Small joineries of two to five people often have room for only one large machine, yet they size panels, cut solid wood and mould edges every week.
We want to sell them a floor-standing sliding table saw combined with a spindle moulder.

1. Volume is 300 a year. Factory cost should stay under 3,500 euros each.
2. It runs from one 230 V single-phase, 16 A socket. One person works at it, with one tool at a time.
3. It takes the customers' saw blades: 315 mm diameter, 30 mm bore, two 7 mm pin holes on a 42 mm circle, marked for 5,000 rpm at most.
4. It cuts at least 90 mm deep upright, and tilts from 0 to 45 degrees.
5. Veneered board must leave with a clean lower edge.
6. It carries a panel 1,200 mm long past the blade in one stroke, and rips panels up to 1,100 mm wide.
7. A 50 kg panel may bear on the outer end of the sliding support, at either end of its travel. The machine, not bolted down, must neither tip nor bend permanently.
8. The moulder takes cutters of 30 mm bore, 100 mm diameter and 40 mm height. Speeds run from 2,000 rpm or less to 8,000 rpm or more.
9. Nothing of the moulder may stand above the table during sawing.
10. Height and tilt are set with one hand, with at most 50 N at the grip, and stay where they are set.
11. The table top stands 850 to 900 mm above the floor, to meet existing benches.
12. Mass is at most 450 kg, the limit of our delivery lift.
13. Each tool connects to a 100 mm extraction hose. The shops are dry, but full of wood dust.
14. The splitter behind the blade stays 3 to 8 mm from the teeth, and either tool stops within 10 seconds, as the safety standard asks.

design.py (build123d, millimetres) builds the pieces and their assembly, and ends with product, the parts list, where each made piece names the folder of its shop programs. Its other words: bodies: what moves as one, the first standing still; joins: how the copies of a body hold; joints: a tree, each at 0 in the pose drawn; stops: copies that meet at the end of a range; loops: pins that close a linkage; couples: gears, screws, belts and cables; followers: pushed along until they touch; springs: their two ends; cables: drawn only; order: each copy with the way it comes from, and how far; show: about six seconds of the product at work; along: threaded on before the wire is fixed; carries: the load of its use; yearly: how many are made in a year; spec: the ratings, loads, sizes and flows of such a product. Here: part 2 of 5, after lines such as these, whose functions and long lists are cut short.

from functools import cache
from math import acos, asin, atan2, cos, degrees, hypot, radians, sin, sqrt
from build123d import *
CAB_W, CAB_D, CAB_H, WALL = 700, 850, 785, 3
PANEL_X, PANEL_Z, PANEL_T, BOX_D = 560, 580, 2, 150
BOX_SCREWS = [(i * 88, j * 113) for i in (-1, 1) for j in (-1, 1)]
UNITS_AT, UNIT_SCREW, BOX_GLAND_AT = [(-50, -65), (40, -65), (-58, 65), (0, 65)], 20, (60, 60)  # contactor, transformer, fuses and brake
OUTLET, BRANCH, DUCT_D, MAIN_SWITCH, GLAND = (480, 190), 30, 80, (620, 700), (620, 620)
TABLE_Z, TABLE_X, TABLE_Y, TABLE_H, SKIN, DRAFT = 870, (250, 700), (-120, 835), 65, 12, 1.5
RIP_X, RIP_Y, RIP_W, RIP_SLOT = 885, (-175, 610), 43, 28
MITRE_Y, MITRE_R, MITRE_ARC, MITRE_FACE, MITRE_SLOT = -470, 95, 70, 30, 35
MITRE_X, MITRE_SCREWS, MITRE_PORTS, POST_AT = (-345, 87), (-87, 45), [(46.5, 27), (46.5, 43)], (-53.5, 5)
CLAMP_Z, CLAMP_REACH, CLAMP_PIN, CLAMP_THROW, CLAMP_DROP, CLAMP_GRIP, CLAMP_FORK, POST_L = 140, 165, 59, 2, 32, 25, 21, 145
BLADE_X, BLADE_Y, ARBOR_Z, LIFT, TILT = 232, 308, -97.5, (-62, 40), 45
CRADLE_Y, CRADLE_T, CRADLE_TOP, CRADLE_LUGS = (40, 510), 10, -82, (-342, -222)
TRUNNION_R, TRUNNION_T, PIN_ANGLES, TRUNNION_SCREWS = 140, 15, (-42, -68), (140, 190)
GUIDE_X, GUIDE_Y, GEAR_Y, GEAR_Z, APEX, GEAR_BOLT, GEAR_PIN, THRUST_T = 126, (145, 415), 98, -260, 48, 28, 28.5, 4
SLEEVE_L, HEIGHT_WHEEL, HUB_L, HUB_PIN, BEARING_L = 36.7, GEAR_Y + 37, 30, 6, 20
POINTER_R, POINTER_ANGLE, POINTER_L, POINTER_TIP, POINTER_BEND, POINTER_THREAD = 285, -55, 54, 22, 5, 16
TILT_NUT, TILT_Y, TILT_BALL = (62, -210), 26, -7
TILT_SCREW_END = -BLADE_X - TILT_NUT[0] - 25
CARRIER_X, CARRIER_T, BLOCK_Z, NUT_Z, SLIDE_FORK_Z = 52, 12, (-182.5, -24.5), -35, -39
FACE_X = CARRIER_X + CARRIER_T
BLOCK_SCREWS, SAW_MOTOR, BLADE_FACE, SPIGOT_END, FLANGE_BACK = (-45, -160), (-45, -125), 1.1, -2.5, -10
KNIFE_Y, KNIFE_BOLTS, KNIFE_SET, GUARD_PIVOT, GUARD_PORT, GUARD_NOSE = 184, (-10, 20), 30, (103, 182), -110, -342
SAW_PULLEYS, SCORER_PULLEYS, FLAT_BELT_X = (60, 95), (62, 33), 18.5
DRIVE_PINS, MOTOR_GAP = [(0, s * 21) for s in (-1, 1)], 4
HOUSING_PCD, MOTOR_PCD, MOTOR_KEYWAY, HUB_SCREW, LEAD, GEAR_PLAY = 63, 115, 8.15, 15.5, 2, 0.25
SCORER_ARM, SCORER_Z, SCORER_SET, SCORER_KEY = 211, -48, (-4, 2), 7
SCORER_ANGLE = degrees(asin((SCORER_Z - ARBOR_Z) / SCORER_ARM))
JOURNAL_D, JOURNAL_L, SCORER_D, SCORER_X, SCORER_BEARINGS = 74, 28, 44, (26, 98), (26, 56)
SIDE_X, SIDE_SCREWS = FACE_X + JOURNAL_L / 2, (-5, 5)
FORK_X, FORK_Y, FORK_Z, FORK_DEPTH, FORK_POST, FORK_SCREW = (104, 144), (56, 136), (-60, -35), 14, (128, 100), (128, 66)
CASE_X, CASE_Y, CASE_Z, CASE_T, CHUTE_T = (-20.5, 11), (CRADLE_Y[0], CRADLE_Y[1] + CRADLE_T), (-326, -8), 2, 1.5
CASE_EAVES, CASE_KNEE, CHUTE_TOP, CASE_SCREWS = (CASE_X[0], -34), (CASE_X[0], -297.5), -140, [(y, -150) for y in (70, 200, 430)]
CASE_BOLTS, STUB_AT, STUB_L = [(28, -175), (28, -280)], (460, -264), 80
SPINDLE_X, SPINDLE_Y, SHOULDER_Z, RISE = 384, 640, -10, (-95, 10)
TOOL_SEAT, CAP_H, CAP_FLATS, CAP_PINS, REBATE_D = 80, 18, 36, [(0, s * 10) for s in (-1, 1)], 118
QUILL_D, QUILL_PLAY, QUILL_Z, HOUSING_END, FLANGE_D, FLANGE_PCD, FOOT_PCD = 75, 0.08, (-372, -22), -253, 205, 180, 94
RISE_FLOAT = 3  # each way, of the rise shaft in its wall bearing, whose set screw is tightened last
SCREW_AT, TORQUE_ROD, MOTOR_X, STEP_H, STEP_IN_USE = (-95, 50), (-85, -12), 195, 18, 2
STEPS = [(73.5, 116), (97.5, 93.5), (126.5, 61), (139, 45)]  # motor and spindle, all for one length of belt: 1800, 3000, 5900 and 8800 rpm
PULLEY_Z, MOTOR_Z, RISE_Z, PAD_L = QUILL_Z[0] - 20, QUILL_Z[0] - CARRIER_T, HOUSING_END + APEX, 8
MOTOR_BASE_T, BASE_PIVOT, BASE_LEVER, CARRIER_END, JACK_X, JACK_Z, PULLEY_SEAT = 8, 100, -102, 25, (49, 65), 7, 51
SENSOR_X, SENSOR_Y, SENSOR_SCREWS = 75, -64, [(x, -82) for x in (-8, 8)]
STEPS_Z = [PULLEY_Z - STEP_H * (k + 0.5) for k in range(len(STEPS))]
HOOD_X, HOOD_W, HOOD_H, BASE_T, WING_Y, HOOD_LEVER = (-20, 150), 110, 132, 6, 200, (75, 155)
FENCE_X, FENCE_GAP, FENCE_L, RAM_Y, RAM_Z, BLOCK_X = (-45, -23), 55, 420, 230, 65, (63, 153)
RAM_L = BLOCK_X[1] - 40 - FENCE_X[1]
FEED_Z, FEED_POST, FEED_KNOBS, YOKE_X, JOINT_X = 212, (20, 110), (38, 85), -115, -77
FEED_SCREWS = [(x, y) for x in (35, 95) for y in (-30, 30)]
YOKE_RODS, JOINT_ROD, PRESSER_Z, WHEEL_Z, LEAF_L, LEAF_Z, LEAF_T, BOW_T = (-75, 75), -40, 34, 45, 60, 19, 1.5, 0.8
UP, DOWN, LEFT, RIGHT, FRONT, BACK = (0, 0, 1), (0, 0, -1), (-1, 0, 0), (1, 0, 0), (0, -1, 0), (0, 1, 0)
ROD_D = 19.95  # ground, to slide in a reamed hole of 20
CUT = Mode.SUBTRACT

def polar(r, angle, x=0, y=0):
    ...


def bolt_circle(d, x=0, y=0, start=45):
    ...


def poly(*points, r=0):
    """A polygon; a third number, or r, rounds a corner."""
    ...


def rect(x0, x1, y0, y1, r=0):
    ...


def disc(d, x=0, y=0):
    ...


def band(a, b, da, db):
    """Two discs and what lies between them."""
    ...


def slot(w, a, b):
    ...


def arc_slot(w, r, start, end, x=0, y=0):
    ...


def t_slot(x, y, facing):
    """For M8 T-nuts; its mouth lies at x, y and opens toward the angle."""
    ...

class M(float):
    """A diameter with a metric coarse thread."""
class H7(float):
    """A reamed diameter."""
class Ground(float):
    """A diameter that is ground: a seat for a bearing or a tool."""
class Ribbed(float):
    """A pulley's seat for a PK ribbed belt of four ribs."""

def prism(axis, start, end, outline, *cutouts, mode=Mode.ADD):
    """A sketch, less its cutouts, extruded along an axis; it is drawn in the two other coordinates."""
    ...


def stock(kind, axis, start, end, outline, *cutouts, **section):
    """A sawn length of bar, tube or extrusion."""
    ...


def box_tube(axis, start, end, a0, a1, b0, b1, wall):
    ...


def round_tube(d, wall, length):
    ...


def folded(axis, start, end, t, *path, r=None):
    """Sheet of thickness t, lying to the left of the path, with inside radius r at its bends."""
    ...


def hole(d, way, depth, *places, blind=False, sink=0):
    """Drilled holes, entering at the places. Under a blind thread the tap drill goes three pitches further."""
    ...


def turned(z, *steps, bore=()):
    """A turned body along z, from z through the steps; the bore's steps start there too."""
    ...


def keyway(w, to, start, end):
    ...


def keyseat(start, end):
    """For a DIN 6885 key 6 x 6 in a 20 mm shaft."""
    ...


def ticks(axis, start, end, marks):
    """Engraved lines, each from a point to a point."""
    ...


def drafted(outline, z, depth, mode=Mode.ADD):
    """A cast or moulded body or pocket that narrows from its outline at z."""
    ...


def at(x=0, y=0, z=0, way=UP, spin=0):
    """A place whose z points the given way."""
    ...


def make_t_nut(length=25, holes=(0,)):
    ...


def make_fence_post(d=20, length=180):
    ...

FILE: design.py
# ---- Mitre gauge and clamp ----

def make_mitre_body():
    face = MITRE_FACE
    with BuildPart() as p:
        prism("Z", 0, 15, [disc(2 * MITRE_R) & rect(-MITRE_R, MITRE_R, -MITRE_R, 0), poly((-MITRE_R, 0), (MITRE_R, 0), (70, face), (-MITRE_R, face))], arc_slot(8.4, MITRE_ARC, -135, -45))
        prism("Z", 0, 50, rect(-MITRE_R, 70, face - 15, face))
        prism("Z", 0, 50, disc(36, *POST_AT))
        prism("Z", 0, 40, disc(36))
        fillet([e for e in p.edges().filter_by(Axis.Z) if abs(e.center().Y - face + 15) < 0.01 and -90 < e.center().X < 30 and e.length > 20], 8.5)
        hole(8.2, DOWN, 40, (0, 0, 40))
        hole(M(16), DOWN, 24, (*POST_AT, 50), blind=True)
        hole(9, FRONT, 15, *[(x, face, MITRE_SLOT) for x in MITRE_SCREWS])
        ticks("Z", 14.7, 15, [(polar(MITRE_R - 1, a), polar(MITRE_R - (7 if a % 15 else 12), a)) for a in range(-135, -44, 5)])
    return p.part


def make_mitre_bar():
    return make_t_nut(50, (-MITRE_ARC, 0))

def make_mitre_fence():
    y0, y1 = MITRE_FACE, MITRE_FACE + 22
    with BuildPart() as p:
        stock("polygon", "X", *MITRE_X, rect(y0, y1, 0, 60), t_slot(y0, MITRE_SLOT, 180), rect(y0 + 3, y1 - 3, 3, 22, 2), rect(y0 + 3, y1 - 3, 48, 57, 2), *[disc(3.3, *q) for q in MITRE_PORTS])
    return p.part


def make_mitre_cap():
    with BuildPart() as p:
        prism("X", -1.5, 1.5, rect(MITRE_FACE, MITRE_FACE + 22, 0.5, 60, 2), *[disc(4.5, *q) for q in MITRE_PORTS])
    return p.part


def make_clamp_post():
    with BuildPart() as p:
        turned(-22, (M(16), 0), (ROD_D, POST_L))
    return p.part


def make_clamp_arm():
    y = CLAMP_REACH
    with BuildPart() as p:
        prism("X", -18, 18, poly((-22, 0, 4), (y - 18, 0, 8), (y - 18, -20), (y + 18, -20), (y + 18, CLAMP_PIN + 15, 15), (y - 18, CLAMP_PIN + 15, 15), (y - 26, 35, 10), (-22, 35, 4)))
        prism("Z", 35, CLAMP_PIN + 15, rect(-CLAMP_FORK / 2, CLAMP_FORK / 2, y - 45, y + 18), mode=CUT)
        hole(H7(20), DOWN, 35, (0, 0, 35))
        hole(M(8), BACK, 13, (0, -22, 17))
        hole(M(8), RIGHT, 12, (-18, CLAMP_GRIP, 17), blind=True)
        hole(20.5, DOWN, 25, (0, y, 35), blind=True)
        hole(H7(12), UP, 30, (0, y, -20))
        hole(H7(8), LEFT, 36, (18, y, CLAMP_PIN))
    return p.part


def make_clamp_plunger():
    with BuildPart() as p:
        turned(-114, (M(10), -104), (11.95, -5), (20, 0))
        hole(4, BACK, 12, (0, -6, -96))  # for the tommy bar that holds it while the pad is tightened
    return p.part


def make_clamp_spring():
    with BuildPart() as p:
        prism("Z", 0, 22, disc(17), disc(14))
    return p.part


def make_clamp_pad():
    with BuildPart() as p:
        turned(-13, (44, -4), (44, 0, 30))
        hole(M(10), DOWN, 13, (0, 0, 0))
    return p.part


def make_clamp_cam():
    with BuildPart() as p:
        turned(-10.3, (40, 10.3))
        hole(8.2, DOWN, 20.6, (0, CLAMP_THROW, 10.3))
        hole(M(12), (*polar(-1, -CLAMP_DROP), 0), 12.5, (*polar(20, -CLAMP_DROP), 0), blind=True)
    return p.part


def make_clamp_lever():
    with BuildPart() as p:
        turned(-12, (M(12), 0), (14, 86.5), (M(8), 99))
    return p.part


# ---- Saw unit ----

TRUNNION_SLOT = (12.1, TRUNNION_R, PIN_ANGLES[1] - TILT, PIN_ANGLES[0])


def make_trunnion():
    half, ear = TRUNNION_T / 2, TRUNNION_SCREWS[1] + 15
    with BuildPart() as p:
        prism("Y", -half, half, [disc(2 * TRUNNION_R + 40) & poly((40, -TABLE_H), (ear, -TABLE_H), (ear, -200), (-115, -200), (-60, -104)), rect(100, ear, -TABLE_H - 25, -TABLE_H)], arc_slot(*TRUNNION_SLOT))
        hole(9, DOWN, 25, *[(x, 0, -TABLE_H) for x in TRUNNION_SCREWS])
    return p.part


def cradle_plate(bottom, *cutouts):
    (x, upper), (_, lower) = CASE_BOLTS
    prism("Y", 0, CRADLE_T, poly((x - 10, upper + 15), (36, -110), (85, -70), (215, -70), (215, -110), (170, bottom), (84, bottom), (x - 10, lower - 10), r=5), *cutouts)
    hole(H7(12), BACK, CRADLE_T, *[(x, 0, z) for x, z in (polar(TRUNNION_R, a) for a in PIN_ANGLES)])
    hole(M(6), BACK, CRADLE_T, *[(x, 0, z) for x, z in CASE_BOLTS])


POINTER_AT = polar(POINTER_R, POINTER_ANGLE)


def make_front_plate():
    with BuildPart() as p:
        cradle_plate(CRADLE_LUGS[0] - 12, *[disc(9, GUIDE_X + s * GEAR_BOLT, GEAR_Z) for s in (-1, 1)])
        hole(16.2, BACK, CRADLE_T, (GUIDE_X, 0, GEAR_Z))
        hole(H7(14), BACK, CRADLE_T, (TILT_NUT[0], 0, TILT_NUT[1]))
        hole(M(4), BACK, CRADLE_T, (POINTER_AT[0], 0, POINTER_AT[1]))
    return p.part


def make_rear_plate():
    with BuildPart() as p:
        cradle_plate(CASE_BOLTS[1][1] - 20)
    return p.part


def make_top_plate():
    y0, y1 = CRADLE_Y[0] + CRADLE_T, CRADLE_Y[1]
    with BuildPart() as p:
        outline = poly((112, y0), (210, y0), (210, y1), (112, y1), (112, BLADE_Y + 60), (150, BLADE_Y + 42, 10), (150, BLADE_Y - 42, 10), (112, BLADE_Y - 60))
        prism("Z", 0, 10, outline, *[disc(9, GUIDE_X, y) for y in GUIDE_Y])
        hole(H7(10), DOWN, 10, (*FORK_POST, 10))
        hole(8.1, DOWN, 10, (*FORK_SCREW, 10))
    return p.part


def make_rod_lug():
    root = GUIDE_Y[1] - CRADLE_Y[1]
    with BuildPart() as p:
        prism("Z", -10, 0, poly((-35, root), (35, root), (20, 18, 8), (-20, 18, 8)), disc(9))
    return p.part


def make_guide_rod(length=CRADLE_TOP - CRADLE_LUGS[0]):
    with BuildPart() as p:
        stock("round", "Z", 0, length, disc(ROD_D), d=20)
        hole(M(8), UP, 18, (0, 0, 0), blind=True)
        hole(M(8), DOWN, 18, (0, 0, length), blind=True)
    return p.part


def make_rear_rod():
    return make_guide_rod(CRADLE_TOP - CRADLE_LUGS[1])


def make_slide_block():
    with BuildPart() as p:
        stock("rect", "Z", *BLOCK_Z, rect(FACE_X, FACE_X + 80, -20, 20))
        hole(H7(20), DOWN, BLOCK_Z[1] - BLOCK_Z[0], (GUIDE_X, 0, BLOCK_Z[1]))
        hole(M(8), RIGHT, 16, *[(FACE_X, 0, z) for z in BLOCK_SCREWS], blind=True)
    return p.part


SLIDE_FORK_SLOT = slot(20, (GUIDE_X, -2), (GUIDE_X, 2))


def make_slide_fork():  # only keeps the carrier from turning round the guide rod, so that it cannot cock
    with BuildPart() as p:
        stock("rect", "Z", -12.5, 12.5, rect(FACE_X, FACE_X + 80, -20, 20))
        prism("Z", -12.5, 12.5, SLIDE_FORK_SLOT, mode=CUT)
        hole(M(8), RIGHT, 16, (FACE_X, -10, 0), (FACE_X, 10, 0), blind=True)
    return p.part


def make_lift_nut():
    with BuildPart() as p:
        stock("rect", "X", FACE_X, FACE_X + 80, rect(-20, 20, -10, 10))
        hole(M(16), DOWN, 20, (GUIDE_X, 0, 10))
        hole(M(8), RIGHT, 16, (FACE_X, -10, 0), (FACE_X, 10, 0), blind=True)
    return p.part


CARRIER_SCREWS = [(GUIDE_Y[0] - BLADE_Y, z) for z in BLOCK_SCREWS] + [(y - BLADE_Y + s, z) for y, z in ((GUIDE_Y[1], SLIDE_FORK_Z), (GEAR_Y, NUT_Z)) for s in (-10, 10)]


def motor_seat(x, y, angle):
    """The shaft's opening and slots in which the motor slides to tension its belt."""
    return [slot(w, polar(-5, angle, *q), polar(5, angle, *q)) for w, q in [(56, (x, y))] + [(9, q) for q in bolt_circle(MOTOR_PCD, x, y)]]


def make_arbor_carrier():
    outline = poly((-245, -22), (-150, -22), (-60, 38), (200, 38), (200, -55), (110, -75), (15, -188), (-185, -188), (-185, -110), (-245, -50), r=10)
    with BuildPart() as p:
        prism("X", 0, CARRIER_T, outline, disc(42), *[disc(9, *q) for q in CARRIER_SCREWS], *motor_seat(*SAW_MOTOR, 70), *[slot(9, (KNIFE_Y - KNIFE_SET, z), (KNIFE_Y, z)) for z in KNIFE_BOLTS])
        hole(6.6, RIGHT, CARRIER_T, *[(0, *q) for q in bolt_circle(HOUSING_PCD)])
    return p.part


def bearing_housing(*steps):
    """For two sealed bearings 6205-2RS with C3 clearance: the first is pressed in, the second slides in its seat on a wave spring."""
    length = steps[-1][1]
    turned(0, *steps, bore=[(51.98, 15), (46, length - 16), (52.01, length)])
    hole(M(6), UP, 16, *[(*q, 0) for q in bolt_circle(HOUSING_PCD)], blind=True)


def make_arbor_housing():
    with BuildPart() as p:
        bearing_housing((JOURNAL_D - 0.1, JOURNAL_L + 1), (80, 75))
    return p.part

def make_scorer_arm():
    with BuildPart() as p:
        prism("Z", 0, JOURNAL_L, [disc(JOURNAL_D + 11), rect(-SCORER_ARM, 0, -20, 20), disc(60, -SCORER_ARM, 2)], disc(JOURNAL_D), disc(SCORER_D, -SCORER_ARM, 0))
        fillet([e for e in p.edges().filter_by(Axis.Z) if abs(abs(e.center().Y) - 20) < 0.01], 20)
        hole(M(6), FRONT, 11, *[(-SCORER_ARM, 32, JOURNAL_L / 2 + s) for s in SIDE_SCREWS])
    return p.part


def make_scorer_housing():
    """Two set screws bear on the flanks of its groove: one against the other they move it sideways, and together they lock it.
    Its bearings, 6002-2RS with C3 clearance, sit as the arbor's do."""
    d, (start, end), (near, far) = SCORER_D - 0.03, SCORER_X, SCORER_BEARINGS
    with BuildPart() as p:
        turned(start, (d, SIDE_X - 9.25), (d, SIDE_X - 6.75, d - 5), (d - 5, SIDE_X + 6.75), (d - 5, SIDE_X + 9.25, d), (d, end), bore=[(31.98, near + 9), (26, far - 1), (32.01, end)])
    return p.part


def make_scorer_plug():  # its pin runs in the fork
    with BuildPart() as p:
        turned(SCORER_X[1] - 10, (32.06, SCORER_X[1]), (9.96, FORK_X[0] + FORK_DEPTH - 2))
    return p.part


def make_scorer_fork():
    with BuildPart() as p:
        stock("rect", "Y", *FORK_Y, rect(*FORK_X, *FORK_Z))
        prism("Y", *FORK_Y, rect(FORK_X[0], FORK_X[0] + FORK_DEPTH, SCORER_Z - 5, SCORER_Z + 5), mode=CUT)
        hole(H7(12), DOWN, FORK_Z[1] - FORK_Z[0], (*FORK_POST, FORK_Z[1]))
        hole(M(8), DOWN, FORK_Z[1] - FORK_Z[0], (*FORK_SCREW, FORK_Z[1]))
    return p.part


def make_fork_post():
    with BuildPart() as p:
        turned(0, (10.03, 10), (11.97, 50))
    return p.part


def make_arbor():
    with BuildPart() as p:
        turned(0, (19.98, FACE_X), (Ground(25.01), FACE_X + 75), (32, FACE_X + 81))
        keyseat(8, 58)
        hole(M(8), UP, 18, (0, 0, 0), blind=True)
    return p.part


def crowned(d):
    """The steps of a flat belt's pulley."""
    return (d - 0.6, FLAT_BELT_X - 5), (d - 0.6, FLAT_BELT_X - 1.5, d), (d, FLAT_BELT_X + 1.5), (d, FLAT_BELT_X + 5.5, d - 0.6)


def make_arbor_pulley():  # its spigot fits a blade's 30 mm bore
    with BuildPart() as p:
        turned(SPIGOT_END, (29.97, BLADE_FACE), (76, 11.5), *crowned(SCORER_PULLEYS[0]), (Ribbed(SAW_PULLEYS[0]), 42), (33, FACE_X), bore=[(H7(20), FACE_X)])
        keyway(6, 12.8, SPIGOT_END, FACE_X)
        hole(6.2, UP, 8, *[(*q, BLADE_FACE) for q in DRIVE_PINS], blind=True)
    return p.part


def outer_flange(back, d, spigot, spanner, pin):
    """Recessed over the spigot, so that it clamps any plate from 1.6 mm up, and drilled for the pin spanner that holds the shaft."""
    turned(back, (2 * spanner + 12, -3, d), (d, -1.5), (d, -BLADE_FACE, d - 0.8), bore=[(8.5, -BLADE_FACE)])
    hole(spigot + 1, DOWN, 2.2, (0, 0, -BLADE_FACE), blind=True)
    hole(pin, UP, 4.5, (-spanner, 0, back), (spanner, 0, back), blind=True)


def make_blade_flange():  # its pins pass through a blade's 2/7/42 holes, so that no drag reaches the screw
    with BuildPart() as p:
        outer_flange(FLANGE_BACK, 76, 30, 21, 6.2)
        hole(H7(6), DOWN, 7, *[(*q, -BLADE_FACE) for q in DRIVE_PINS], blind=True)
    return p.part


def make_end_washer():
    with BuildPart() as p:
        turned(0, (32, 4), bore=[(8.5, 4)])
    return p.part


def make_motor_spacer():  # clears the 95 mm spigot of an IEC 90 B14 face
    with BuildPart() as p:
        prism("Z", -MOTOR_GAP, 0, disc(140), disc(96), *[disc(9, *q) for q in bolt_circle(MOTOR_PCD)])
    return p.part


def make_saw_pulley():  # fits an IEC 90 motor's shaft
    d = SAW_PULLEYS[1]
    with BuildPart() as p:
        turned(8, (50, 22), (Ribbed(d), 40), bore=[(H7(24), 40)])
        keyway(MOTOR_KEYWAY, 15.3, 8, 40)
        hole(M(6), BACK, 14, (0, -25, HUB_SCREW))
    return p.part


def make_scorer_arbor():  # its spigot fits a scorer's 20 mm bore
    near, far = SCORER_BEARINGS
    with BuildPart() as p:
        turned(SPIGOT_END, (19.97, BLADE_FACE), (44, 11.5), *crowned(SCORER_PULLEYS[1]), (20, near), (Ground(15.01), far + 9), (M(10), far + 25))
        hole(M(8), UP, 14, (0, 0, SPIGOT_END), blind=True)
        hole(3.2, UP, 6, (0, SCORER_KEY, SPIGOT_END), blind=True)
    return p.part


def make_scorer_flange():  # a pin keys it to the spigot
    back = FLANGE_BACK + 2
    with BuildPart() as p:
        outer_flange(back, 44, 20, 13, 4.2)
        hole(H7(3), UP, 5, (0, SCORER_KEY, back))
    return p.part


def make_riving_knife():  # slotted to be set in height, and to lift out for moulding
    y, z = GUARD_PIVOT
    with BuildPart() as p:
        prism("X", -1.25, 1.25, poly((150, -35), (203, -35, 5), (203, 75, 120), (y + 18, z - 25, 20), (y + 14, z + 14, 12), (y - 14, z + 14, 12), (70, 135)), disc(325), disc(6.2, y, z),
              slot(8.4, (KNIFE_Y, -50), (KNIFE_Y, KNIFE_BOLTS[1] + 20)))
    return p.part


KNIFE_PAD = rect(KNIFE_Y - 15, KNIFE_Y + 15, KNIFE_BOLTS[0] - 10, KNIFE_BOLTS[1] + 10)


def make_knife_block():  # its ends are ground, to bring the knife into the line of cut
    with BuildPart() as p:
        stock("rect", "X", 1.25, CARRIER_X, KNIFE_PAD)
        hole(9, RIGHT, CARRIER_X - 1.25, *[(1.25, KNIFE_Y, z) for z in KNIFE_BOLTS])
    return p.part


def make_knife_plate():
    with BuildPart() as p:
        prism("X", -5, 0, KNIFE_PAD, *[disc(9, KNIFE_Y, z) for z in KNIFE_BOLTS])
    return p.part


def make_chip_wall():  # notched for the scorer, the arbor and the knife block
    (y, z), low = STUB_AT, ARBOR_Z + LIFT[0]
    with BuildPart() as p:
        prism("X", CASE_X[1] - CASE_T, CASE_X[1], rect(CASE_Y[0] + CASE_T, CASE_Y[1] - CASE_T, *CASE_Z), slot(66, (y, z - 20), (y, z + 20)),
              rect(BLADE_Y - SCORER_ARM - 26, BLADE_Y - 152, SCORER_Z - 30, 20, 20), slot(82, (BLADE_Y, 0), (BLADE_Y, low)), rect(BLADE_Y + KNIFE_Y - KNIFE_SET - 18, BLADE_Y + KNIFE_Y + 18, low - 24, 20, 5))
    return p.part


def make_chip_chute():  # its floor slopes to clear the cabinet at full tilt; the rim of the sunken blade dips into the slot
    (x, z), run = CASE_KNEE, 28.4
    with BuildPart() as p:
        folded("Y", CASE_Y[0] + CASE_T, CASE_Y[1] - CASE_T, CHUTE_T, (x, CHUTE_TOP), (x, z), (x + run, z - run))
        prism("Y", BLADE_Y - 50, BLADE_Y + 50, Location((0, x + z, 0), -45) * rect(-8, 5, -3, 3), mode=CUT)
        prism("X", x, x + CHUTE_T, [disc(6.4, *q) for q in CASE_SCREWS], mode=CUT)
    return p.part


def make_case_end():
    (x0, x1), (z0, z1) = CASE_X, CASE_Z
    with BuildPart() as p:
        prism("Y", 0, CASE_T, poly((x1, z0), (x1, z1), (x0 + z1 - CASE_EAVES[1], z1), (*CASE_EAVES, 2), (*CASE_KNEE, 3), (x0 + CASE_KNEE[1] - z0, z0)))
    return p.part


def make_case_lug():
    (x, upper), (_, lower) = CASE_BOLTS
    with BuildPart() as p:
        prism("Y", 0, WALL, rect(CASE_X[0] + 6, x + 10, lower - 10, upper + 10, 4), *[disc(6.6, *q) for q in CASE_BOLTS])
    return p.part


def make_chip_stub():  # takes an 80 mm hose
    with BuildPart() as p:
        stock("tube", "Z", -DUCT_D, STUB_L, disc(DUCT_D), disc(DUCT_D - 4), d=DUCT_D, wall=2)
        split(bisect_by=Plane((0, 0, 0), z_dir=(1, 0, 1)))
    return p.part


def make_chip_cover():  # guards both blades where the carriage runs off them, and comes off for a change of blade
    x, z = CASE_EAVES
    with BuildPart() as p:
        folded("Y", *CASE_Y, CHUTE_T, (x, CHUTE_TOP - 20), (x, z), (x + 15.5, z + 15.5))
        prism("X", x - CHUTE_T, x, [disc(5.5, *q) for q in CASE_SCREWS], mode=CUT)
    return p.part


def guard_form():
    """The outside of one half of the guard; its nose reaches over the scorer."""
    with BuildPart() as p:
        prism("Y", 20, 48, disc(30, GUARD_PORT, 0))
        split(bisect_by=Plane.XY)
        drafted(poly((18, -16, 12), (18, 18, 16), (-45, 28, 100), (GUARD_NOSE + 125, 28, 150), (GUARD_NOSE + 7, -25, 20), (GUARD_NOSE, -55, 5), (-120, -48, 300), (-30, -20, 60)), 0, 18)
    return p.part


def make_right_guard():
    form = guard_form()
    with BuildPart() as p:
        add(form)
        drafted(poly((30, -70), (30, 40), (-35, 40), (-35, 22), (-45, 25), (GUARD_NOSE + 125, 25, 150), (GUARD_NOSE + 10, -27, 20), (GUARD_NOSE, -70)), 0, 15, mode=CUT)
        drafted(disc(14), 15, -13.7)
        extrude(disc(6.7), 18, taper=0.5, mode=CUT)
        prism("Y", 20, 48, disc(25, GUARD_PORT, 0), mode=CUT)
    return p.part


def make_left_guard():
    return mirror(make_right_guard(), Plane.XY)


def make_gear_bracket():
    with BuildPart() as p:
        stock("angle", "X", -40, 40, rect(0, 70, 0, 70), rect(10, 70, 10, 70), wall=10)
        for way, place in ((UP, lambda x: (x, APEX, 0)), (BACK, lambda x: (x, 0, APEX))):
            hole(H7(16), way, 10, place(0))
            hole(M(8), way, 10, place(-GEAR_BOLT), place(GEAR_BOLT))
    return p.part


def gear_shaft(*steps, shoulder=APEX + 0.1):
    """A shaft that starts inside a mitre gear; z counts from the gears' apex."""
    turned(16, (11.96, shoulder), *steps)
    hole(H7(4), LEFT, 12, (6, 0, GEAR_PIN))


def make_lift_screw():
    with BuildPart() as p:
        gear_shaft((24, APEX + THRUST_T + 3), (M(16), CRADLE_TOP - GEAR_Z - 1), shoulder=APEX + THRUST_T)
    return p.part


def hand_shaft(shoulder, wheel):
    gear_shaft((16, shoulder), (11.96, wheel + HUB_L - 2))
    hole(H7(4), LEFT, 12, (6, 0, wheel + HUB_PIN))


def make_height_shaft():
    with BuildPart() as p:
        hand_shaft(HEIGHT_WHEEL - 2, HEIGHT_WHEEL)
        hole(M(8), DOWN, 15, (0, 0, HEIGHT_WHEEL + HUB_L - 2), blind=True)
    return p.part


def make_lock_sleeve():  # the knob in the height wheel squeezes the front wall between two of these, which locks both height and tilt
    with BuildPart() as p:
        turned(0, (40, 5), (24, SLEEVE_L), bore=[(16.2, SLEEVE_L)])
    return p.part


def make_tilt_pointer():
    with BuildPart() as p:
        with BuildLine(Plane.XZ) as path:
            FilletPolyline((0, 0), (0, POINTER_L), (-POINTER_TIP, POINTER_L), radius=POINTER_BEND)
        sweep(disc(4), path.line)
    return p.part


def make_tilt_screw():
    with BuildPart() as p:
        turned(TILT_SCREW_END, (M(16), 2), (11.96, BEARING_L + HUB_L - 2))
        hole(H7(4), LEFT, 12, (6, 0, BEARING_L + HUB_PIN))
    return p.part


def make_tilt_nut():
    face = CRADLE_Y[0] - TILT_Y
    with BuildPart() as p:
        turned(-15, (36, face - 0.1), (13.96, face + 10.1), (12, face + 11.5), (13.96, face + 14))
        hole(M(16), LEFT, 36, (18, 0, 0))
    return p.part


# ---- Moulder ----

def make_quill_housing():
    top = -TABLE_H
    with BuildPart() as p:
        turned(HOUSING_END, (112, top - 64, 118), (118, top - 55, 154), (154, top - 15, 157), (FLANGE_D, top), bore=[(QUILL_D, top - 42), (136, top, 140)])
        fillet([e for e in p.edges().filter_by(GeomType.CIRCLE) if (round(2 * e.radius), round(e.arc_center.Z)) in ((118, top - 64), (136, top - 42))], 4)
        hole(9, DOWN, 15, *[(*q, top) for q in bolt_circle(FLANGE_PCD, start=0)])
        hole(M(8), UP, 18, *[(*q, HOUSING_END) for q in bolt_circle(FOOT_PCD)], blind=True)
        hole(M(12), RIGHT, 16, (-58, 0, RISE_Z), blind=True)  # the tap drill runs on into the bore, and guides the pad
    return p.part


def make_gear_plate():
    x, y = SCREW_AT
    with BuildPart() as p:
        prism("Z", -10, 0, poly((58, -58, 40), (58, 58, 40), (-30, 58, 15), (x + 40, y + APEX, 5), (x - 40, y + APEX, 5), (x - 40, y - 30, 10), (x - 5, -35, 15), (-45, -58, 40)), disc(QUILL_D + 3), disc(24, x, y))
        hole(9, DOWN, 10, *[(*q, 0) for q in bolt_circle(FOOT_PCD) + [(x - GEAR_BOLT, y), (x + GEAR_BOLT, y), TORQUE_ROD]])
    return p.part


def make_quill():
    with BuildPart() as p:
        bearing_housing((QUILL_D - QUILL_PLAY, QUILL_Z[1] - QUILL_Z[0]))
    return p.part


def make_spindle():  # takes cutters with a 30 mm bore
    (z0, z1), top = QUILL_Z, SHOULDER_Z + TOOL_SEAT - 2
    with BuildPart() as p:
        turned(z0 - 90, (19.98, z0), (Ground(25.01), z0 + 20), (25.01, z0 + 22, 24), (24, z1 - 20), (Ground(25.01), z1), (33, z1 + 2), (44, SHOULDER_Z), (Ground(29.98), top))
        keyseat(z0 - 60, z0 - 10)
        hole(M(8), UP, 18, (0, 0, z0 - 90), blind=True)
        hole(M(10), DOWN, 22, (0, 0, top), blind=True)
        hole(H7(5), DOWN, 9, *[(*q, top) for q in CAP_PINS], blind=True)
    return p.part


def make_spindle_spacer():
    with BuildPart() as p:
        turned(0, (44, TOOL_SEAT - 40), bore=[(30, TOOL_SEAT - 40)])
    return p.part


def make_spindle_cap():  # pinned to the spindle, which a spanner holds by the cap's flats
    with BuildPart() as p:
        turned(0, (44, CAP_H), bore=[(10.5, CAP_H)])
        prism("Z", CAP_H - 10, CAP_H, disc(50), rect(-CAP_FLATS / 2, CAP_FLATS / 2, -25, 25), mode=CUT)
        hole(17, DOWN, 10.5, (0, 0, CAP_H), blind=True)
        hole(5.2, UP, 6, *[(*q, 0) for q in CAP_PINS], blind=True)
    return p.part


def make_motor_carrier():  # its two arms pass the motor and carry the base
    (x, y), end = SCREW_AT, MOTOR_X + CARRIER_END
    outline = poly((x - 25, y + 25), (60, 75), (MOTOR_X - 30, 120), (end, 120), (end, -122), (MOTOR_X - 45, -122), (50, -92), (x - 25, TORQUE_ROD[1] - 23), r=10)
    with BuildPart() as p:
        prism("Z", -CARRIER_T, 0, outline, disc(42), slot(148, (MOTOR_X - 10, 0), (end + 50, 0)), arc_slot(9, BASE_PIVOT - BASE_LEVER, -96, -87.5, MOTOR_X, BASE_PIVOT))
        hole(6.6, DOWN, CARRIER_T, *[(*q, 0) for q in bolt_circle(HOUSING_PCD)])
        hole(H7(24), DOWN, CARRIER_T, (x, y, 0))
        hole(H7(20), DOWN, CARRIER_T, (*TORQUE_ROD, 0))
        hole(10.2, DOWN, CARRIER_T, (MOTOR_X, BASE_PIVOT, 0))
        hole(M(6), DOWN, CARRIER_T, *[(SENSOR_X + x, y, 0) for x, y in SENSOR_SCREWS])
    return p.part


def make_motor_base():  # takes an IEC 90 B14 face; it swings 10 mm in to free the belt, and a knob jacks it out again
    outline = poly((-100, -40), (-100, 40), (-25, BASE_PIVOT + 20), (25, BASE_PIVOT + 20), (75, 30), (75, -30), (JACK_X[1] + 4, BASE_LEVER - 20), (-20, BASE_LEVER - 20), r=6)
    with BuildPart() as p:
        prism("Z", -MOTOR_BASE_T, 0, outline, disc(95.5), *[disc(9, *q) for q in bolt_circle(MOTOR_PCD, start=0)])
        hole(10.2, DOWN, MOTOR_BASE_T, (0, BASE_PIVOT, 0))
        hole(M(8), DOWN, MOTOR_BASE_T, (0, BASE_LEVER, 0))
    return p.part


def make_jack_block():
    with BuildPart() as p:
        stock("rect", "Y", -12, 12, rect(*JACK_X, 0, 16))
        hole(M(8), RIGHT, JACK_X[1] - JACK_X[0], (JACK_X[0], 0, JACK_Z))
    return p.part


def make_sensor_bar():  # a sensor at each step lights that speed's lamp when the belt lies before it
    with BuildPart() as p:
        folded("X", -15, 15, WALL, (SENSOR_Y, STEPS_Z[-1] - MOTOR_Z - 12), (SENSOR_Y, 0), (SENSOR_Y - 27, 0))
        prism("Z", -WALL, 0, [disc(6.6, *q) for q in SENSOR_SCREWS], mode=CUT)
        hole(M(8), FRONT, WALL, *[(0, SENSOR_Y, z - MOTOR_Z) for z in STEPS_Z])
    return p.part


def make_quill_nut():
    with BuildPart() as p:
        turned(-24, (36, -CARRIER_T), (24.06, 0))
        hole(M(16), DOWN, 24, (0, 0, 0))
    return p.part


QUILL_STOP = HOUSING_END + APEX - QUILL_Z[0] - RISE[1]
QUILL_SCREW_END = QUILL_STOP + RISE[1] - RISE[0] + 24


def make_quill_screw():
    with BuildPart() as p:
        gear_shaft((22, QUILL_STOP), (M(16), QUILL_SCREW_END))
        hole(M(8), DOWN, 18, (0, 0, QUILL_SCREW_END), blind=True)
    return p.part


def make_rise_shaft():  # only the gear bracket locates it along its axis
    wall = CAB_D - SPINDLE_Y - SCREW_AT[1]
    with BuildPart() as p:
        hand_shaft(wall + 2 - RISE_FLOAT, wall + BEARING_L + RISE_FLOAT)
    return p.part


PAD_Z = (QUILL_D - QUILL_PLAY) / 2 + PAD_L - SPINDLE_X


def make_quill_lock():  # screws into the housing, and presses the pad on the quill; z counts from the cabinet's wall
    with BuildPart() as p:
        turned(PAD_Z, (M(12), PAD_Z + 24), (16, 0), (11.96, BEARING_L + 23))
        hole(H7(4), LEFT, 12, (6, 0, BEARING_L + 1 + HUB_PIN))
    return p.part


def make_quill_pad():
    with BuildPart() as p:
        stock("round", "Z", -PAD_L, 0, disc(10), d=10)
    return p.part


def step_pulley(hub, face, column, bore):
    """z counts downward from the face that its hub bears on."""
    first = face - PULLEY_Z
    turned(0, (hub, first), *[(Ribbed(step[column]), first + STEP_H * (k + 1)) for k, step in enumerate(STEPS)], bore=[(H7(bore), first + STEP_H * len(STEPS))])
    return first + STEP_H * len(STEPS)


def make_motor_pulley():  # fits an IEC 90 motor's shaft, whose end screw draws it against the shoulder
    with BuildPart() as p:
        length = step_pulley(50, MOTOR_Z, 0, 24)
        hole(34, DOWN, length - PULLEY_SEAT, (0, 0, length), blind=True)
        keyway(MOTOR_KEYWAY, 15.3, 0, PULLEY_SEAT)
    return p.part


def make_spindle_pulley():
    with BuildPart() as p:
        keyway(6, 12.8, 0, step_pulley(33, QUILL_Z[0], 1, 20))
    return p.part


# ---- Hood and feeder ----

BLOCK_FEET = [(x, s * RAM_Y) for x in (BLOCK_X[0] + 15, BLOCK_X[1] - 15) for s in (-1, 1)]


def make_hood_base():
    x, y = HOOD_LEVER
    with BuildPart() as p:
        prism("Z", 0, BASE_T, rect(HOOD_X[0], HOOD_X[1] + 25, -RAM_Y - 30, RAM_Y + 30, 5), rect(-50, 105, -100, 100, 20), *[slot(9, (x - 15, s * y), (x + 15, s * y)) for s in (-1, 1)])
        hole(6.6, UP, BASE_T, *[(*q, 0) for q in BLOCK_FEET], sink=13.4)
    return p.part


def make_hood_body():
    x0, x1 = HOOD_X
    with BuildPart() as p:
        folded("Z", BASE_T, HOOD_H, WALL, (x0, -HOOD_W), (x1, -HOOD_W), (x1, HOOD_W), (x0, HOOD_W))
        prism("X", x1 - WALL, x1, disc(96, 0, 68), mode=CUT)
    return p.part


def make_hood_lid():
    with BuildPart() as p:
        prism("Z", 0, BASE_T, rect(*HOOD_X, -HOOD_W - 4, HOOD_W + 4, 6))
        hole(M(6), DOWN, BASE_T, *[(*q, BASE_T) for q in FEED_SCREWS])
    return p.part


def make_hood_wing():
    with BuildPart() as p:
        prism("Y", -WALL / 2, WALL / 2, poly((HOOD_X[0], BASE_T), (HOOD_X[1] + 20, BASE_T), (HOOD_X[1] + 20, 118, 10), (HOOD_LEVER[0], 138, 6), (HOOD_X[0], 92, 6)))
    return p.part

def make_lever_spacer():
    with BuildPart() as p:
        round_tube(20, 5, 133)
    return p.part


def make_fence_block():
    x0, x1 = BLOCK_X
    with BuildPart() as p:
        prism("Y", -25, 25, rect(x0, x1, BASE_T, 95, 3), rect(x0 + 28, x1 - 26, RAM_Z - 17, RAM_Z + 17, 6.5))
        hole(H7(20), RIGHT, 28, (x0, 0, RAM_Z))
        hole(M(10), LEFT, 26, (x1, 0, RAM_Z))
        hole(M(8), DOWN, 22, (x0 + 14, 0, 95))
        hole(M(8), DOWN, 27, (x1 - 13, 0, 95))
        hole(M(6), UP, 16, *[(x, 0, BASE_T) for x, _ in BLOCK_FEET[::2]], blind=True)
    return p.part


def make_fence_ram():
    return make_fence_post(ROD_D, RAM_L)


def make_hood_fence():
    x0, x1 = FENCE_X
    with BuildPart() as p:
        stock("polygon", "Y", -FENCE_L / 2, FENCE_L / 2, rect(x0, x1, 0, 92), t_slot(x1, RAM_Z, 0), *[rect(x0 + 4, x1 - 3, z0, z1, 2) for z0, z1 in ((3, 26), (29, 52), (78, 89))], rect(x0 + 4, x0 + 8, 55, 75))
    return p.part


def make_feeder_post():
    foot = HOOD_H + BASE_T - FEED_Z
    half = [(40, foot), (40, foot + 8), (20, foot + 8), (20, 23)]
    with BuildPart() as p:
        stock("polygon", "X", *FEED_POST, poly(*half, *[(-y, z) for y, z in reversed(half)]), rect(-15.2, 15.2, -15.2, 15.2), rect(-14, 14, foot + 8, -22, 3))
        hole(6.6, DOWN, 8, *[(*q, foot + 8) for q in FEED_SCREWS])
        hole(M(8), DOWN, 8, *[(x, 0, 23) for x in FEED_KNOBS])
    return p.part


def make_feeder_arm():
    with BuildPart() as p:
        box_tube("X", -165, 165, -15, 15, -15, 15, 2)
    return p.part


def feeder_joint(rods):
    y0, y1 = rods[0] - 22, max(rods[-1] + 22, 24)
    left, right = [[(y, 15, 3), (s * 24, 15, 5.5), (s * 24, 23, 2)] if abs(y) > 24 else [(y, 23, 3)] for y, s in ((y0, -1), (y1, 1))]
    top = left + right[::-1]
    prism("X", -10, 10, poly(*top, *[(y, -z, r) for y, z, r in reversed(top)]), rect(-15.2, 15.2, -15.2, 15.2, 3.2))
    hole(M(8), DOWN, 8, (0, 0, 23))
    for y in rods:
        hole(12.2, DOWN, 30, (0, y, 15))
        hole(M(8), BACK if y < 0 else FRONT, 18, (0, y0 if y < 0 else y1, 0))


def make_feeder_yoke():
    with BuildPart() as p:
        feeder_joint(YOKE_RODS)
    return p.part


def make_feeder_joint():
    with BuildPart() as p:
        feeder_joint([JOINT_ROD])
    return p.part


def make_feeder_rod():
    with BuildPart() as p:
        stock("round", "Z", -12, 208, disc(12), d=12)
        hole(M(6), LEFT, 12, (6, 0, 0))
    return p.part


def make_pressure_plate():  # a bow of spring steel, which gives as the work passes
    with BuildPart() as p:
        folded("Z", -26, 26, BOW_T, (0, 95), (0, 62), (10, 35), (10, -35), (0, -62), (0, -95), r=4)
        prism("X", 0, BOW_T, [disc(6.6, y, 0) for y in YOKE_RODS], mode=CUT)
    return p.part


def make_wheel_spring():  # the wheel is set 3 mm lower than the work is thick
    with BuildPart() as p:
        folded("Y", -8, 8, LEAF_T, (6 + LEAF_T, -8), (6 + LEAF_T, LEAF_Z), (LEAF_L + 8, LEAF_Z), r=6)
        prism("X", 6, 6 + LEAF_T, disc(6.6), mode=CUT)
        prism("Z", LEAF_Z, LEAF_Z + LEAF_T, disc(6.6, LEAF_L, 0), mode=CUT)
    return p.part


def make_wheel_block():
    with BuildPart() as p:
        stock("rect", "Z", -8, LEAF_Z, rect(-8, 8, -8, 8))
        hole(M(6), BACK, 16, (0, -8, 0))
        hole(M(6), DOWN, 10.5, (0, 0, LEAF_Z), blind=True)
    return p.part


def make_feeder_wheel():
    with BuildPart() as p:
        turned(0, (50, 12), bore=[(8.2, 12)])
    return p.part


# ---- Bought parts ----

def solid_of(*points):
    """A revolved outline of radii and heights."""
    revolve(Plane.XZ * poly(*points), Axis.Z)


def hexagon(flats):
    return poly(*[polar(flats / sqrt(3), 60 * k) for k in range(6)])


FLATS = {4: 7, 5: 8, 6: 10, 8: 13, 10: 16, 16: 24}
LOCK_WASHERS = {4: (8, 0.5), 5: (10, 0.6), 6: (11, 0.7), 8: (15, 0.8)}  # DIN 6798 A


@cache
def screw(kind, d, length):
    with BuildPart() as p:
        prism("Z", -length, 0, disc(d))
        if kind == "ISO4762":
            prism("Z", 0, d, disc({5: 8.5}.get(d) or FLATS[d]))
            prism("Z", d / 2, d, hexagon(0.8 * d), mode=CUT)
        elif kind == "ISO4017":
            prism("Z", 0, {6: 4, 8: 5.3, 10: 6.4}[d], hexagon(FLATS[d]))
        elif kind == "ISO10642":
            solid_of((0, 0), (1.118 * d, 0), (0, -1.118 * d))
            prism("Z", -0.4 * d, 0, hexagon(0.6 * d), mode=CUT)
        elif kind in ("ISO7045", "TAPPING"):
            r, h = {5: 4.75, 6: 6}.get(d, 4), 0.75 * d
            solid_of((0, 0), (r, 0), (r, h / 2), (0.6 * r, h), (0, h))
            prism("Z", h / 2, h, [rect(-r / 2, r / 2, -0.5, 0.5), rect(-0.5, 0.5, -r / 2, r / 2)], mode=CUT)
    return p.part


@cache
def locked_screw(kind, d, length):
    """For a short grip: it bears on a captive serrated lock washer."""
    washer, t = LOCK_WASHERS[d]
    with BuildPart() as p:
        add(Pos(0, 0, t) * screw(kind, d, length))
        prism("Z", 0, t, disc(washer))
    return p.part


@cache
def ring(bore, d, height):
    with BuildPart() as p:
        prism("Z", 0, height, disc(d), *([disc(bore)] if bore else []))
    return p.part


@cache
def nut(d, height=None):
    with BuildPart() as p:
        prism("Z", 0, height or {4: 3.2, 5: 4.7, 6: 5.2, 8: 6.8, 10: 8.4, 16: 14.8}[d], hexagon(FLATS[d]), disc(d))
    return p.part


@cache
def shoulder_screw(length):
    with BuildPart() as p:
        solid_of((0, -11), (3, -11), (3, 0), (3.99, 0), (3.99, length + 0.2), (6.5, length + 0.2), (6.5, length + 5.7), (0, length + 5.7))
        prism("Z", length + 2.5, length + 5.7, hexagon(4), mode=CUT)
    return p.part


@cache
def make_buffer():
    with BuildPart() as p:
        solid_of((0, -8), (3, -8), (3, 0), (10, 0), (10, 8), (0, 8))
    return p.part


@cache
def make_weld_nut():
    with BuildPart() as p:
        prism("Z", 0, 4.2, rect(-4.5, 4.5, -4.5, 4.5), disc(5))
    return p.part


@cache
def lock_nut(d):
    low, high = {6: (5.2, 7), 8: (6.8, 9.2), 10: (8.4, 11.4)}[d]
    with BuildPart() as p:
        add(nut(d))
        solid_of((d / 2, low), (FLATS[d] / 2 - 0.5, low), (0.4 * FLATS[d], high), (d / 2, high))
    return p.part


@cache
def clinch_nut(d):
    shank, body, height = {5: (6.4, 8.7, 2), 6: (8.7, 11, 4)}[d]
    with BuildPart() as p:
        solid_of((d / 2, -0.9), (shank / 2, -0.9), (shank / 2, 0), (body / 2, 0), (body / 2, height), (d / 2, height))
    return p.part


def make_wing_nut():
    with BuildPart() as p:
        prism("Y", -1.2, 1.2, poly((-6, 2), (6, 2), (15, 12), (11, 15.6), (4, 7.8), (-4, 7.8), (-11, 15.6), (-15, 12)))
        prism("Z", 0, 7.8, disc(12))
        prism("Z", 0, 8, disc(6), mode=CUT)
    return p.part


def make_circlip():
    with BuildPart() as p:
        prism("Z", 0, 1.3, disc(23), disc(12), rect(0, 12, -5.1, 5.1))
    return p.part


def make_key():
    with BuildPart() as p:
        prism("X", 6.5, 12.5, slot(6, (0, 3), (0, 47)))
    return p.part


@cache
def star_knob(length, d=40):
    with BuildPart() as p:
        prism("Z", 20, 31, [disc(0.7 * d), *[disc(0.36 * d, *polar(0.32 * d, 60 * k)) for k in range(6)]])
        solid_of((0, -length), (4, -length), (4, 0), (7, 0), (11, 20), (0, 20))
    return p.part


@cache
def grip_knob(thread, length, d):
    with BuildPart() as p:
        solid_of((0, -length), (thread / 2, -length), (thread / 2, 0), (d / 2, 0, 2), (d / 2 - 2, 0.8 * d, 6), (0, 0.8 * d))
    return p.part


@cache
def ratchet_lever(length, reach=85):
    with BuildPart() as p:
        prism("Y", -6, 6, poly((0, 22), (reach, 22 + reach / 4, 3), (reach - 2, 31 + reach / 4, 3), (0, 37)))
        solid_of((0, -length), (4, -length), (4, 0), (8, 0), (8, 10), (11, 12), (11, 38, 4), (0, 38))
    return p.part


def make_ball_knob():
    with BuildPart() as p:
        Sphere(14)
        prism("Z", -14, 0, disc(8), mode=CUT)
    return p.part


def make_ball_handle():
    with BuildPart() as p:
        solid_of((0, -10), (4, -10), (4, 0), (9, 0), (9, 10), (0, 10))
        with Locations((0, 0, 22)):
            Sphere(20)
    return p.part


@cache
def make_handwheel():
    with BuildPart() as p:
        solid_of((47, 24), (58, 22), (75, 22, 9), (75, 43, 9), (57, 43, 8), (55, 30), (47, 30))
        solid_of((0, 0), (14, 0), (14, 20), (26, 22), (26, HUB_L), (0, HUB_L))
        prism("Z", 24.5, 29.5, slot(14, polar(50, 100), polar(-50, 100)))
        with Locations(polar(65, 230)):
            add(Solid.revolve(Plane.XZ * poly((0, 40), (6, 40), (7, 52), (11, 122, 6), (0, 122)), 360, Axis.Z))
        prism("Z", 0, HUB_L, disc(12), mode=CUT)
        prism("X", -14, 14, slot(4, (0, HUB_PIN), (0, HUB_PIN + 1.5)), mode=CUT)
    return p.part


def make_wheel_knob():
    with BuildPart() as p:
        solid_of((0, -15), (4, -15), (4, 0), (12, 0), (28, 3), (28, 18, 11), (0, 18))
    return p.part


def make_quill_knob():
    with BuildPart() as p:
        solid_of((6, 0), (14, 0), (14, 17), (20, 19), (20, 34, 5), (0, 34), (0, 23), (6, 23))
        prism("X", -14, 14, disc(4, 0, HUB_PIN), mode=CUT)
    return p.part


@cache
def make_mitre_gear():
    """Module 2, 20 teeth; z counts from the apex."""
    heel = poly(*[polar(r, 18 * k + a) for k in range(20) for r, a in ((16.7, -5.4), (20, -4.15), (23, -1.6), (23, 1.6), (20, 4.15), (16.7, 5.4))])
    with BuildPart() as p:
        loft([Pos(0, 0, z) * heel.scale(z / 20, about=(0, 0, 0)) for z in (12, 24)], ruled=True)
        revolve(Plane.XZ * poly((0, 16), (12, 16), (15.5, 12.5), (22, 18), (17, 23), (0, 23)), Axis.Z, mode=Mode.INTERSECT)
        prism("Z", 22.5, APEX - 10 - THRUST_T - GEAR_PLAY, disc(30))
        prism("Z", 10, 36, disc(12), mode=CUT)
        prism("X", -15, 15, disc(4, 0, GEAR_PIN), mode=CUT)
    return p.part


@cache
def make_bearing_flange():
    with BuildPart() as p:
        prism("Z", 0, 5.5, [band((0, 0), (0, s * 24), 38, 15) for s in (-1, 1)], disc(7, 0, 24), disc(7, 0, -24))
        prism("Z", 0, 13, disc(34))
        with Locations((0, 0, -TILT_BALL)):
            Sphere(13, mode=CUT)
    return p.part


@cache
def make_bearing_insert():
    with BuildPart() as p:
        with Locations((0, 0, -TILT_BALL)):
            Sphere(12.95)
        prism("Z", 2, 12, disc(30), mode=Mode.INTERSECT)
        prism("Z", 11, BEARING_L, disc(18))
        prism("Z", 0, BEARING_L, disc(12), mode=CUT)
        prism("X", 0, 9, disc(4, 0, 16.5), mode=CUT)
    return p.part


@cache
def make_motor():
    """IEC 90 frame with a B14 face."""
    with BuildPart() as p:
        solid_of((15.1, -1), (40, -1), (40, 3), (47.5, 3), (47.5, 0), (70, 0), (70, -12), (80, -20), (80, -210), (88, -210), (88, -280, 15), (0, -280), (0, -41), (15.1, -41))
        prism("Z", -205, -25, [Rot(0, 0, 15 * k) * rect(70, 87.5, -1.5, 1.5) for k in range(24)])
        prism("Z", -190, -100, rect(-42, 42, 60, 125, 6))
        prism("Z", -16, 0, [disc(8, *q) for q in bolt_circle(MOTOR_PCD)], mode=CUT)
    return p.part


@cache
def make_rotor():
    with BuildPart() as p:
        solid_of((0, -40), (15, -40), (15, 0), (12, 0), (12, 50), (4, 50), (4, 31), (0, 31))
        prism("X", 8, 15, slot(8, (0, 9), (0, 41)))
    return p.part


def make_belt(a, b, distance):
    with BuildPart() as p:
        prism("Z", -7, 7, band((0, 0), (distance, 0), a + 5, b + 5), band((0, 0), (distance, 0), a, b))
    return p.part


def make_flat_belt():
    """Crossed, so that the scorer turns against the blade: each strand takes half a twist, and they pass face to face. Fitted, it is stretched by 2%."""
    a, b = [d / 2 + 0.5 for d in SCORER_PULLEYS]
    t, section = degrees(acos((a + b) / SCORER_ARM)), rect(-5, 5, -0.5, 0.5)
    twists = [(0, 0), (0.18, 30), (0.36, 60), (0.53, 90), (0.77, 90), (0.85, 120), (0.93, 150), (1, 180)]
    with BuildPart() as p:
        for x, r, start in ((0, a, t), (SCORER_ARM, b, 180 + t)):
            revolve(Pos(x, 0) * Rot(0, 0, start) * (Plane.XZ * rect(r - 0.5, r + 0.5, -5, 5)), Axis((x, 0, 0), UP), 360 - 2 * t)
        for s in SIDES:
            start, end = Vector(polar(a, s * t)), Vector(polar(b, 180 + s * t, SCORER_ARM))
            loft([Plane(start + (end - start) * u + (0, 0, 0.55 * s * sin(radians(twist))), UP, end - start) * Rot(0, 0, twist) * section for u, twist in twists], ruled=True)
    return p.part


def make_blade(d, bore, teeth, pins=()):
    """Tips 3 wide on a plate of 2.2."""
    step = 360 / teeth
    outline = poly(*[polar(d / 2 - deep, step * (k + a)) for k in range(teeth) for deep, a in ((d / 30, 0), (2, 0.7), (0, 1.05))])
    with BuildPart() as p:
        prism("Z", -BLADE_FACE, BLADE_FACE, outline, disc(bore), *[disc(7, *q) for q in pins])
        prism("Z", -1.5, 1.5, outline, disc(d - 4.4))
    return p.part


def make_cutter():
    with BuildPart() as p:
        prism("Z", 0, 40, [disc(92), *[Rot(0, 0, a) * poly((36, 0), (50, 0), (46, -4), (36, -4)) for a in (0, 180)]], disc(30), *[Rot(0, 0, a) * rect(34, 50, 0, 14) for a in (0, 180)])
    return p.part


@cache
def make_plunger_body():
    with BuildPart() as p:
        solid_of((4.05, -26), (6, -26), (6, 0), (9, 0), (9, 45), (4.05, 45))
    return p.part


@cache
def make_plunger_pin():
    with BuildPart() as p:
        solid_of((0, -38), (4, -38), (4, 45), (10, 45), (15, 62), (15, 76, 5), (0, 76))
    return p.part


def make_levelling_foot():
    with BuildPart() as p:
        solid_of((0, 0), (22, 0), (22, 12), (5, 18), (5, 28), (0, 28))
        prism("Z", 26, 30, rect(-16.5, 16.5, -16.5, 16.5, 3))
        prism("Z", 30, 55, rect(-14.5, 14.5, -14.5, 14.5, 2))
    return p.part


@cache
def square_plug(size, inner):
    with BuildPart() as p:
        prism("Z", 0, 3, rect(-size / 2, size / 2, -size / 2, size / 2, 3))
        prism("Z", -10, 0, rect(-inner / 2, inner / 2, -inner / 2, inner / 2, 2))
    return p.part


def make_control_box():
    with BuildPart() as p:
        prism("Z", -BOX_D, 0, rect(-95, 95, -120, 120, 4), *[disc(3.3, *q) for q in BOX_SCREWS], disc(32.5, *BOX_GLAND_AT),
              *[disc(4.5, x, y + s * UNIT_SCREW) for x, y in UNITS_AT for s in (-1, 1)])
        prism("Z", 3 - BOX_D, 0, rect(-92, 92, -117, 117), *[disc(14, *q) for q in BOX_SCREWS], mode=CUT)
    return p.part


def switch_unit(w, h, depth):
    with BuildPart() as p:
        prism("Z", 0, depth, rect(-w / 2, w / 2, -h / 2, h / 2, 2))
        prism("Z", 0, 10, [disc(4, 0, s * UNIT_SCREW) for s in (-1, 1)], mode=CUT)
    return p.part


@cache
def panel_switch(kind):
    """For a 22 mm panel hole."""
    with BuildPart() as p:
        prism("Z", -42, 0, disc(22))
        if kind == "start":
            prism("Z", 0, 14, rect(-17, 17, -29, 29, 6))
            prism("Z", 14, 17, [disc(22, 0, 14), rect(-11, 11, -24, -3, 3)])
        elif kind == "stop":
            solid_of((0, 0), (15, 0), (15, 10), (11, 10), (11, 18), (18, 18), (18, 30, 6), (0, 30))
        else:
            prism("Z", 0, 8, rect(-25, 25, -25, 25, 3))
            prism("Z", -10, 8, disc(6.1), mode=CUT)
    return p.part


@cache
def make_switch_knob():
    with BuildPart() as p:
        prism("Z", -9.9, 8.1, disc(6))
        prism("Z", 8.1, 16, disc(28))
        prism("Z", 16, 28, band((-6, 0), (24, 0), 13, 8))
    return p.part


@cache
def make_lamp():
    with BuildPart() as p:
        solid_of((0, -25), (4, -25), (4, 0), (7, 0), (7, 3), (4.5, 3), (4.5, 8, 4), (0, 8))
    return p.part


def make_door_switch():
    with BuildPart() as p:
        prism("Z", -28, 0, rect(-10, 55, -15, 15, 2))
        prism("Z", 0, WALL, disc(8, 46, 0))
        prism("Z", -10, 0, [disc(4, 0, y) for y in (-9, 9)], mode=CUT)
    return p.part


def make_gland():
    with BuildPart() as p:
        prism("Z", 0, 3.5, hexagon(19))
        solid_of((0, -8), (8, -8), (8, 0), (7.6, 0), (7.6, 5.5), (10.6, 5.5), (10.6, 20), (7.6, 25), (0, 25))
        prism("Z", -8, 25, disc(9), mode=CUT)
    return p.part


def make_box_gland():
    with BuildPart() as p:
        solid_of((13, -10), (16, -10), (16, 0), (20, 0), (20, 5), (17, 5), (17, 22), (13, 22))
    return p.part


def make_mains_plug():
    with BuildPart() as p:
        solid_of((0, 0), (10, 0), (26, 40), (26, 85), (22, 85), (22, 120), (0, 120))
    return p.part


# ---- Places of the units ----

TOP, PANEL = Pos(0, 0, TABLE_Z), at(PANEL_X, -PANEL_T, PANEL_Z, FRONT)
SAW, MOULDER, RIP = Pos(BLADE_X, 0, TABLE_Z), Pos(SPINDLE_X, SPINDLE_Y, TABLE_Z), Pos(RIP_X, 0, TABLE_Z)
ARBOR = SAW * Pos(0, BLADE_Y, ARBOR_Z)
BLADE, GUARD = ARBOR * at(way=RIGHT), ARBOR * Pos(0, *GUARD_PIVOT)
SWING = BLADE * Rot(0, 0, -SCORER_ANGLE)
